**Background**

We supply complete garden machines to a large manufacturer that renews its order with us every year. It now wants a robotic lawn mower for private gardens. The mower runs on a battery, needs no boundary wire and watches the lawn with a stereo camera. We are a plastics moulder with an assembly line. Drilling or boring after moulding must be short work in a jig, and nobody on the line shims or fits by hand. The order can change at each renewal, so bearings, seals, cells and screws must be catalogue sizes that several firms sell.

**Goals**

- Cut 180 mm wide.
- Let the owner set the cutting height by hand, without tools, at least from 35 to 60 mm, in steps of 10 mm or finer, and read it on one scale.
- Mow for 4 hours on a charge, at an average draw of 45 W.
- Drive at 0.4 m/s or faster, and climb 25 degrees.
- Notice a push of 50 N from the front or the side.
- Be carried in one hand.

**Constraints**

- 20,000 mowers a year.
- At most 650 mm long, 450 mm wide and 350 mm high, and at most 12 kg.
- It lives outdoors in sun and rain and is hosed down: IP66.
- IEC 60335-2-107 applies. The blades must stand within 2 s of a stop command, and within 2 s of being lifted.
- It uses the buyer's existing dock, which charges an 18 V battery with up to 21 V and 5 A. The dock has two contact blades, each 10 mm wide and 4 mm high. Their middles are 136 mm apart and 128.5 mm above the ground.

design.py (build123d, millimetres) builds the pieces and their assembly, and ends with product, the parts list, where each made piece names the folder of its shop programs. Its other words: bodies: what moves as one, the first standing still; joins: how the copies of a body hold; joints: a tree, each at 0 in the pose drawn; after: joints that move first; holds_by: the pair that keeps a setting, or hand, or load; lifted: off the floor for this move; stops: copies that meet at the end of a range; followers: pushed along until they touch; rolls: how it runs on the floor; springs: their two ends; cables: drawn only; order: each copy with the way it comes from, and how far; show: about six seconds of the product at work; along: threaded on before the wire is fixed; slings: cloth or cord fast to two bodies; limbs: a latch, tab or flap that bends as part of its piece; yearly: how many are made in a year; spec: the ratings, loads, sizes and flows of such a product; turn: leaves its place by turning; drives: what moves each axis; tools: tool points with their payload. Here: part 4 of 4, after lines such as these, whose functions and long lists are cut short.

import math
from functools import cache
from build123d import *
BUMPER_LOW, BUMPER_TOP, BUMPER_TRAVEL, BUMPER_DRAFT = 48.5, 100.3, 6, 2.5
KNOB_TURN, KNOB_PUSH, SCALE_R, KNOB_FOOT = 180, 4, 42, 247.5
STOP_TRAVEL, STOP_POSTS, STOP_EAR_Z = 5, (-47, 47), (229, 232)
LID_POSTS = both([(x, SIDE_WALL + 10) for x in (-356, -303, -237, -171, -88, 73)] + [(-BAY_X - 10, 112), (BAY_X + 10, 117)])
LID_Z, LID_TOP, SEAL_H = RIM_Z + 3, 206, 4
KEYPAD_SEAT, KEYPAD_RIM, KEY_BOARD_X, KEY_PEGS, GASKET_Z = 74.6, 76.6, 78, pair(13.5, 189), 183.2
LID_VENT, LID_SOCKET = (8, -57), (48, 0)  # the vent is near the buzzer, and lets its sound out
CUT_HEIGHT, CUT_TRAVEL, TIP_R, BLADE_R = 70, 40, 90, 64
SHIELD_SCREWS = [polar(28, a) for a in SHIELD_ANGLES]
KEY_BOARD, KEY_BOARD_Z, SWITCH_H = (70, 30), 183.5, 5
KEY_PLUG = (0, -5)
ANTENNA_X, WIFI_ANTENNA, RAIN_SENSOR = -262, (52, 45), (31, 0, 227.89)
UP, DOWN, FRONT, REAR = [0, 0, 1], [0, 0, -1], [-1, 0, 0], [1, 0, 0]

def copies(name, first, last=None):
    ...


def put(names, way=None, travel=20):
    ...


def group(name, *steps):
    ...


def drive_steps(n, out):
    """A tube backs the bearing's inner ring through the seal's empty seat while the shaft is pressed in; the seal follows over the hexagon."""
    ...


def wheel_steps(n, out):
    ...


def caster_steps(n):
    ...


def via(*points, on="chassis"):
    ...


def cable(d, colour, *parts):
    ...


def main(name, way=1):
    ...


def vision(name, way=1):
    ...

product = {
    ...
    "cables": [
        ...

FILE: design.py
        cable(1.2, "black", via((WIFI_ANTENNA[0] - 5, WIFI_ANTENNA[1], 202.6, -1, 0, -0.2), (27, 32, 194, -1, -0.8, -0.6), (8, 18, 187, -1, -0.6, 0)), vision("Wi-Fi")),
        cable(3.5, "white", via((KEY_BOARD_X, 0, KEY_BOARD_Z + KEY_PLUG[1], -1, 0, 0), (62, 0, KEY_BOARD_Z + KEY_PLUG[1], -1, 0, 0), (34, -18, 179, -1, -0.3, 0), (-50, -26, 177, -1, 0, 0), (-64, -13, 175, 0, 1, 0),
                                (-50, 0, 174, 1, 0, 0), (8, -6, 170, 1, 0, 0)), main("keys")),
        cable(3, "white", via((RAIN_SENSOR[0], 0, RAIN_SENSOR[2] - 0.4, -0.4, 0.4, -1), (20, 20, 214, -0.6, 1, -0.3), (0, 44, 210, -1, 0.2, 0), (-42, 42, 210, -1, -0.2, 0), (-60, 0, 210, 0, -1, 0), (-42, -40, 210, 1, -0.2, 0),
                              (30, -42, 213, 1, 0.1, 0.1), (LID_SOCKET[0], -14, LID_TOP + 13.5, 0, 1, 0))),
        cable(3, "white", via((*LID_SOCKET, LID_TOP - 7, 0, 0, -1), (46, -16, 188, -0.3, -1, -0.3), (24, -52, 180, -1, -0.5, 0), (-54, -64, 176, -1, 0, 0), (-67, -52, 174, 0, 1, 0), (-54, -40, 173, 1, 0, 0),
                              (8, -37, 170, 1, 0, 0)), main("rain"))],

    "order": [
        put("Tub-1"), put([*copies("Grommet", 1, 2), "Sensor socket-1"], FRONT, 12), put("Socket nut-1", REAR, 8),
        *caster_steps(1), *caster_steps(2), *drive_steps(1, [0, -1, 0]), *drive_steps(2, [0, 1, 0]),
        put("Bellows-1", UP, 120), put("Guide-1", UP, 75), put(copies("Guide screw", 1, 4), UP),
        group("motor cup", put("Cup-1"), put("Cutter seal-1", DOWN, 15), put(["Cutter motor-1", "Cutter shaft-1"], UP, 130), put(copies("Motor washer", 1, 4), DOWN), put(copies("Motor screw", 1, 4), DOWN),
              put("Disc hub-1", DOWN, 25), put("Set screw-1", REAR, 45), {"put": ["Drum-1"], "path": [[0, 0, -0.5], [4, 0, 0], [0, 0, 45]]}),
        put("@motor cup", UP, 180),
        # The bumper comes down ahead of its free springs, slides back on the posts' tops, which loads the springs, and drops over the posts.
        put(copies("Bumper spring", 1, 2), UP, 12), group("bumper", put("Bumper-1"), put("Bumper magnet-1", UP, 8)), {"put": ["@bumper"], "path": [[0, 0, 3.6], [-14, 0, 0], [0, 0, 155]]},
        put(copies("Bumper washer", 1, 4), UP), put(copies("Bumper screw", 1, 4), UP),
        put(copies("Charge pocket", 1, 2), FRONT, 40), put(copies("Pocket screw", 1, 4), FRONT, 40), put(copies("Charge contact", 1, 2), FRONT, 40), put(copies("Contact screw", 1, 2), FRONT, 40),
        put("Main board-1", UP, 70), {"put": ["Sensor board-1"], "path": [[2, 0, 0], [0, 0, 70]]}, put(copies("Board screw", 1, 8), UP),
        put("Knob spring-1", UP, 25), put("Knob stem-1", UP, 40),
        group("lid", put("Lid-1"), put("Lid seal-1", DOWN, 10), put(["Vent-1", "Sensor socket-2", "Stem seal-1", "Camera ring-1"], UP, 12),
              put(["Socket nut-2", "Satellite antenna-1", "Radio antenna-1", "Wi-Fi antenna-1"], DOWN, 55),
              group("vision", put("Vision board-1"), put("Computing module-1", DOWN, 8), put("Thermal pad-1", DOWN, 8)), put("@vision", DOWN, 45),
              put(copies("Spacer", 1, 4), DOWN, 45), put("Heat spreader-1", DOWN, 45), put(copies("Vision screw", 1, 4), DOWN, 45),
              group("camera", put("Camera housing-1"), {"put": ["Camera grommet-1"], "path": [[0, 0, 6], [-25, 0, 0]]}, put("Stereo module-1", FRONT, 25), put(copies("Module screw", 1, 2), FRONT, 25),
                    group("face", put("Faceplate-1"), put(copies("Lens glass", 1, 2), FRONT, 6)), put("@face", FRONT, 10)),
              put("@camera", UP, 20), put(copies("Camera screw", 1, 4), UP, 60),
              put("Keypad gasket-1", REAR, 10), put("Key board-1", REAR, 10),
              group("keypad", put("Keypad housing-1"), put("Keymat-1", FRONT, 35), put("Key frame-1", FRONT, 30), put(copies("Lamp window", 1, 3), REAR, 20)),
              put("@keypad", REAR, 15), put(copies("Keypad screw", 1, 2), REAR, 25),
              put(copies("Stop spring", 1, 2), UP, 30), group("stop key", put("Stop key-1"), put("Stop magnet-1", DOWN, 8)), put("@stop key", UP, 40),
              put(copies("Stop washer", 1, 2), UP, 35), put(copies("Stop screw", 1, 2), UP, 45)),
        put("Battery frame-1", UP, 70), put(copies("Frame screw", 1, 2), DOWN),
        put("@lid", UP, 125), put(copies("Lid screw", 1, len(LID_POSTS)), UP, 25),
        group("pack", put("Cell holder-1"),
              *(step for k in range(1, 11) for step in (group(f"cell {k}", put(f"Cell-{k}"), put(f"Cell ring-{k}", FRONT if (k - 1) // 2 % 2 else REAR, 5)), put(f"@cell {k}", REAR, 75))),
              put("Cell holder-2", REAR, 16), put(["End plate-1", "Link plate-1", "Link plate-2"], FRONT, 5), put(["Link plate-3", "Link plate-4", "End plate-2"], REAR, 5),
              put("Pack sleeve-1", REAR, 80), group("cap", put("Pack cap-1"), put("Protection board-1", FRONT, 10)), put("@cap", REAR, 8),
              put("Pack cover-1", FRONT, 5), put("Pack socket-1", FRONT, 8), put("Battery plug-1", FRONT, 10)),
        put("@pack", REAR, 100), group("hatch", put("Battery hatch-1"), put("Hatch seal-1", FRONT, 10)), put("@hatch", REAR, 25), put(copies("Hatch screw", 1, 2), DOWN),
        group("shell", put("Shell-1"), put("Handle liner-1", REAR, 70), put("Top panel-1", UP, 10), put("Nose window-1", FRONT, 10), put("Dock sensor-1", REAR, 10),
              put(copies("Lamp guide", 1, 3), REAR, 8), put("Rain sensor-1", DOWN, 190)),
        # Its sensors are plugged in while the shell hangs over the mower.
        put("Sensor plug-1", FRONT, 12), put("Sensor plug-2", UP, 12), put("@shell", UP, 230), put(copies("Shell screw", 1, 6), DOWN, 130),
        put("Knob-1", UP, 30), put("Knob screw-1", UP, 30), put("Knob cap-1", UP, 10),
        *wheel_steps(1, [0, -1, 0]), *wheel_steps(2, [0, 1, 0]),
        put("Shield-1", DOWN, 30), put(copies("Shield screw", 1, len(SHIELD_SCREWS)), DOWN, 25),
        group("disc", put("Blade disc-1"), put(copies("Blade insert", 1, 3), DOWN, 12), put(copies("Blade sleeve", 1, 3), DOWN, 5), put(copies("Blade", 1, 3), DOWN, 5), put(copies("Blade screw", 1, 3), DOWN, 14)),
        put("@disc", DOWN, 25), put(copies("Disc screw", 1, 3), DOWN, 15)],

    "show": [
        {"move": {"knob push": KNOB_PUSH}, "seconds": 0.4}, {"move": {"height knob": 135}, "seconds": 1.0}, {"move": {"knob push": 0}, "seconds": 0.3},
        {"move": {"roll": 450, "blade disc": 2880}, "seconds": 2.2, "steady": True},
        {"move": {"bumper": BUMPER_TRAVEL, "blade disc": 3240}, "seconds": 0.3},
        {"move": {"bumper": 0, "left caster.turn": 180, "right caster.turn": 180, "blade disc": 3960}, "seconds": 0.6},
        {"move": {"roll": 200, "blade disc": 5400}, "seconds": 1.2, "steady": True},
        {"move": {"stop key": STOP_TRAVEL}, "seconds": 0.3}],

    "spec": {"size": [560, 408, 305], "grams": 10500, "volts": 18, "watts": 45, "ip": 66, "run_hours": 4,
             "work": [{"drive": "height knob", "by": "hand", "out": "cutter lift", "travel": CUT_TRAVEL, "newtons": 12}]},
}
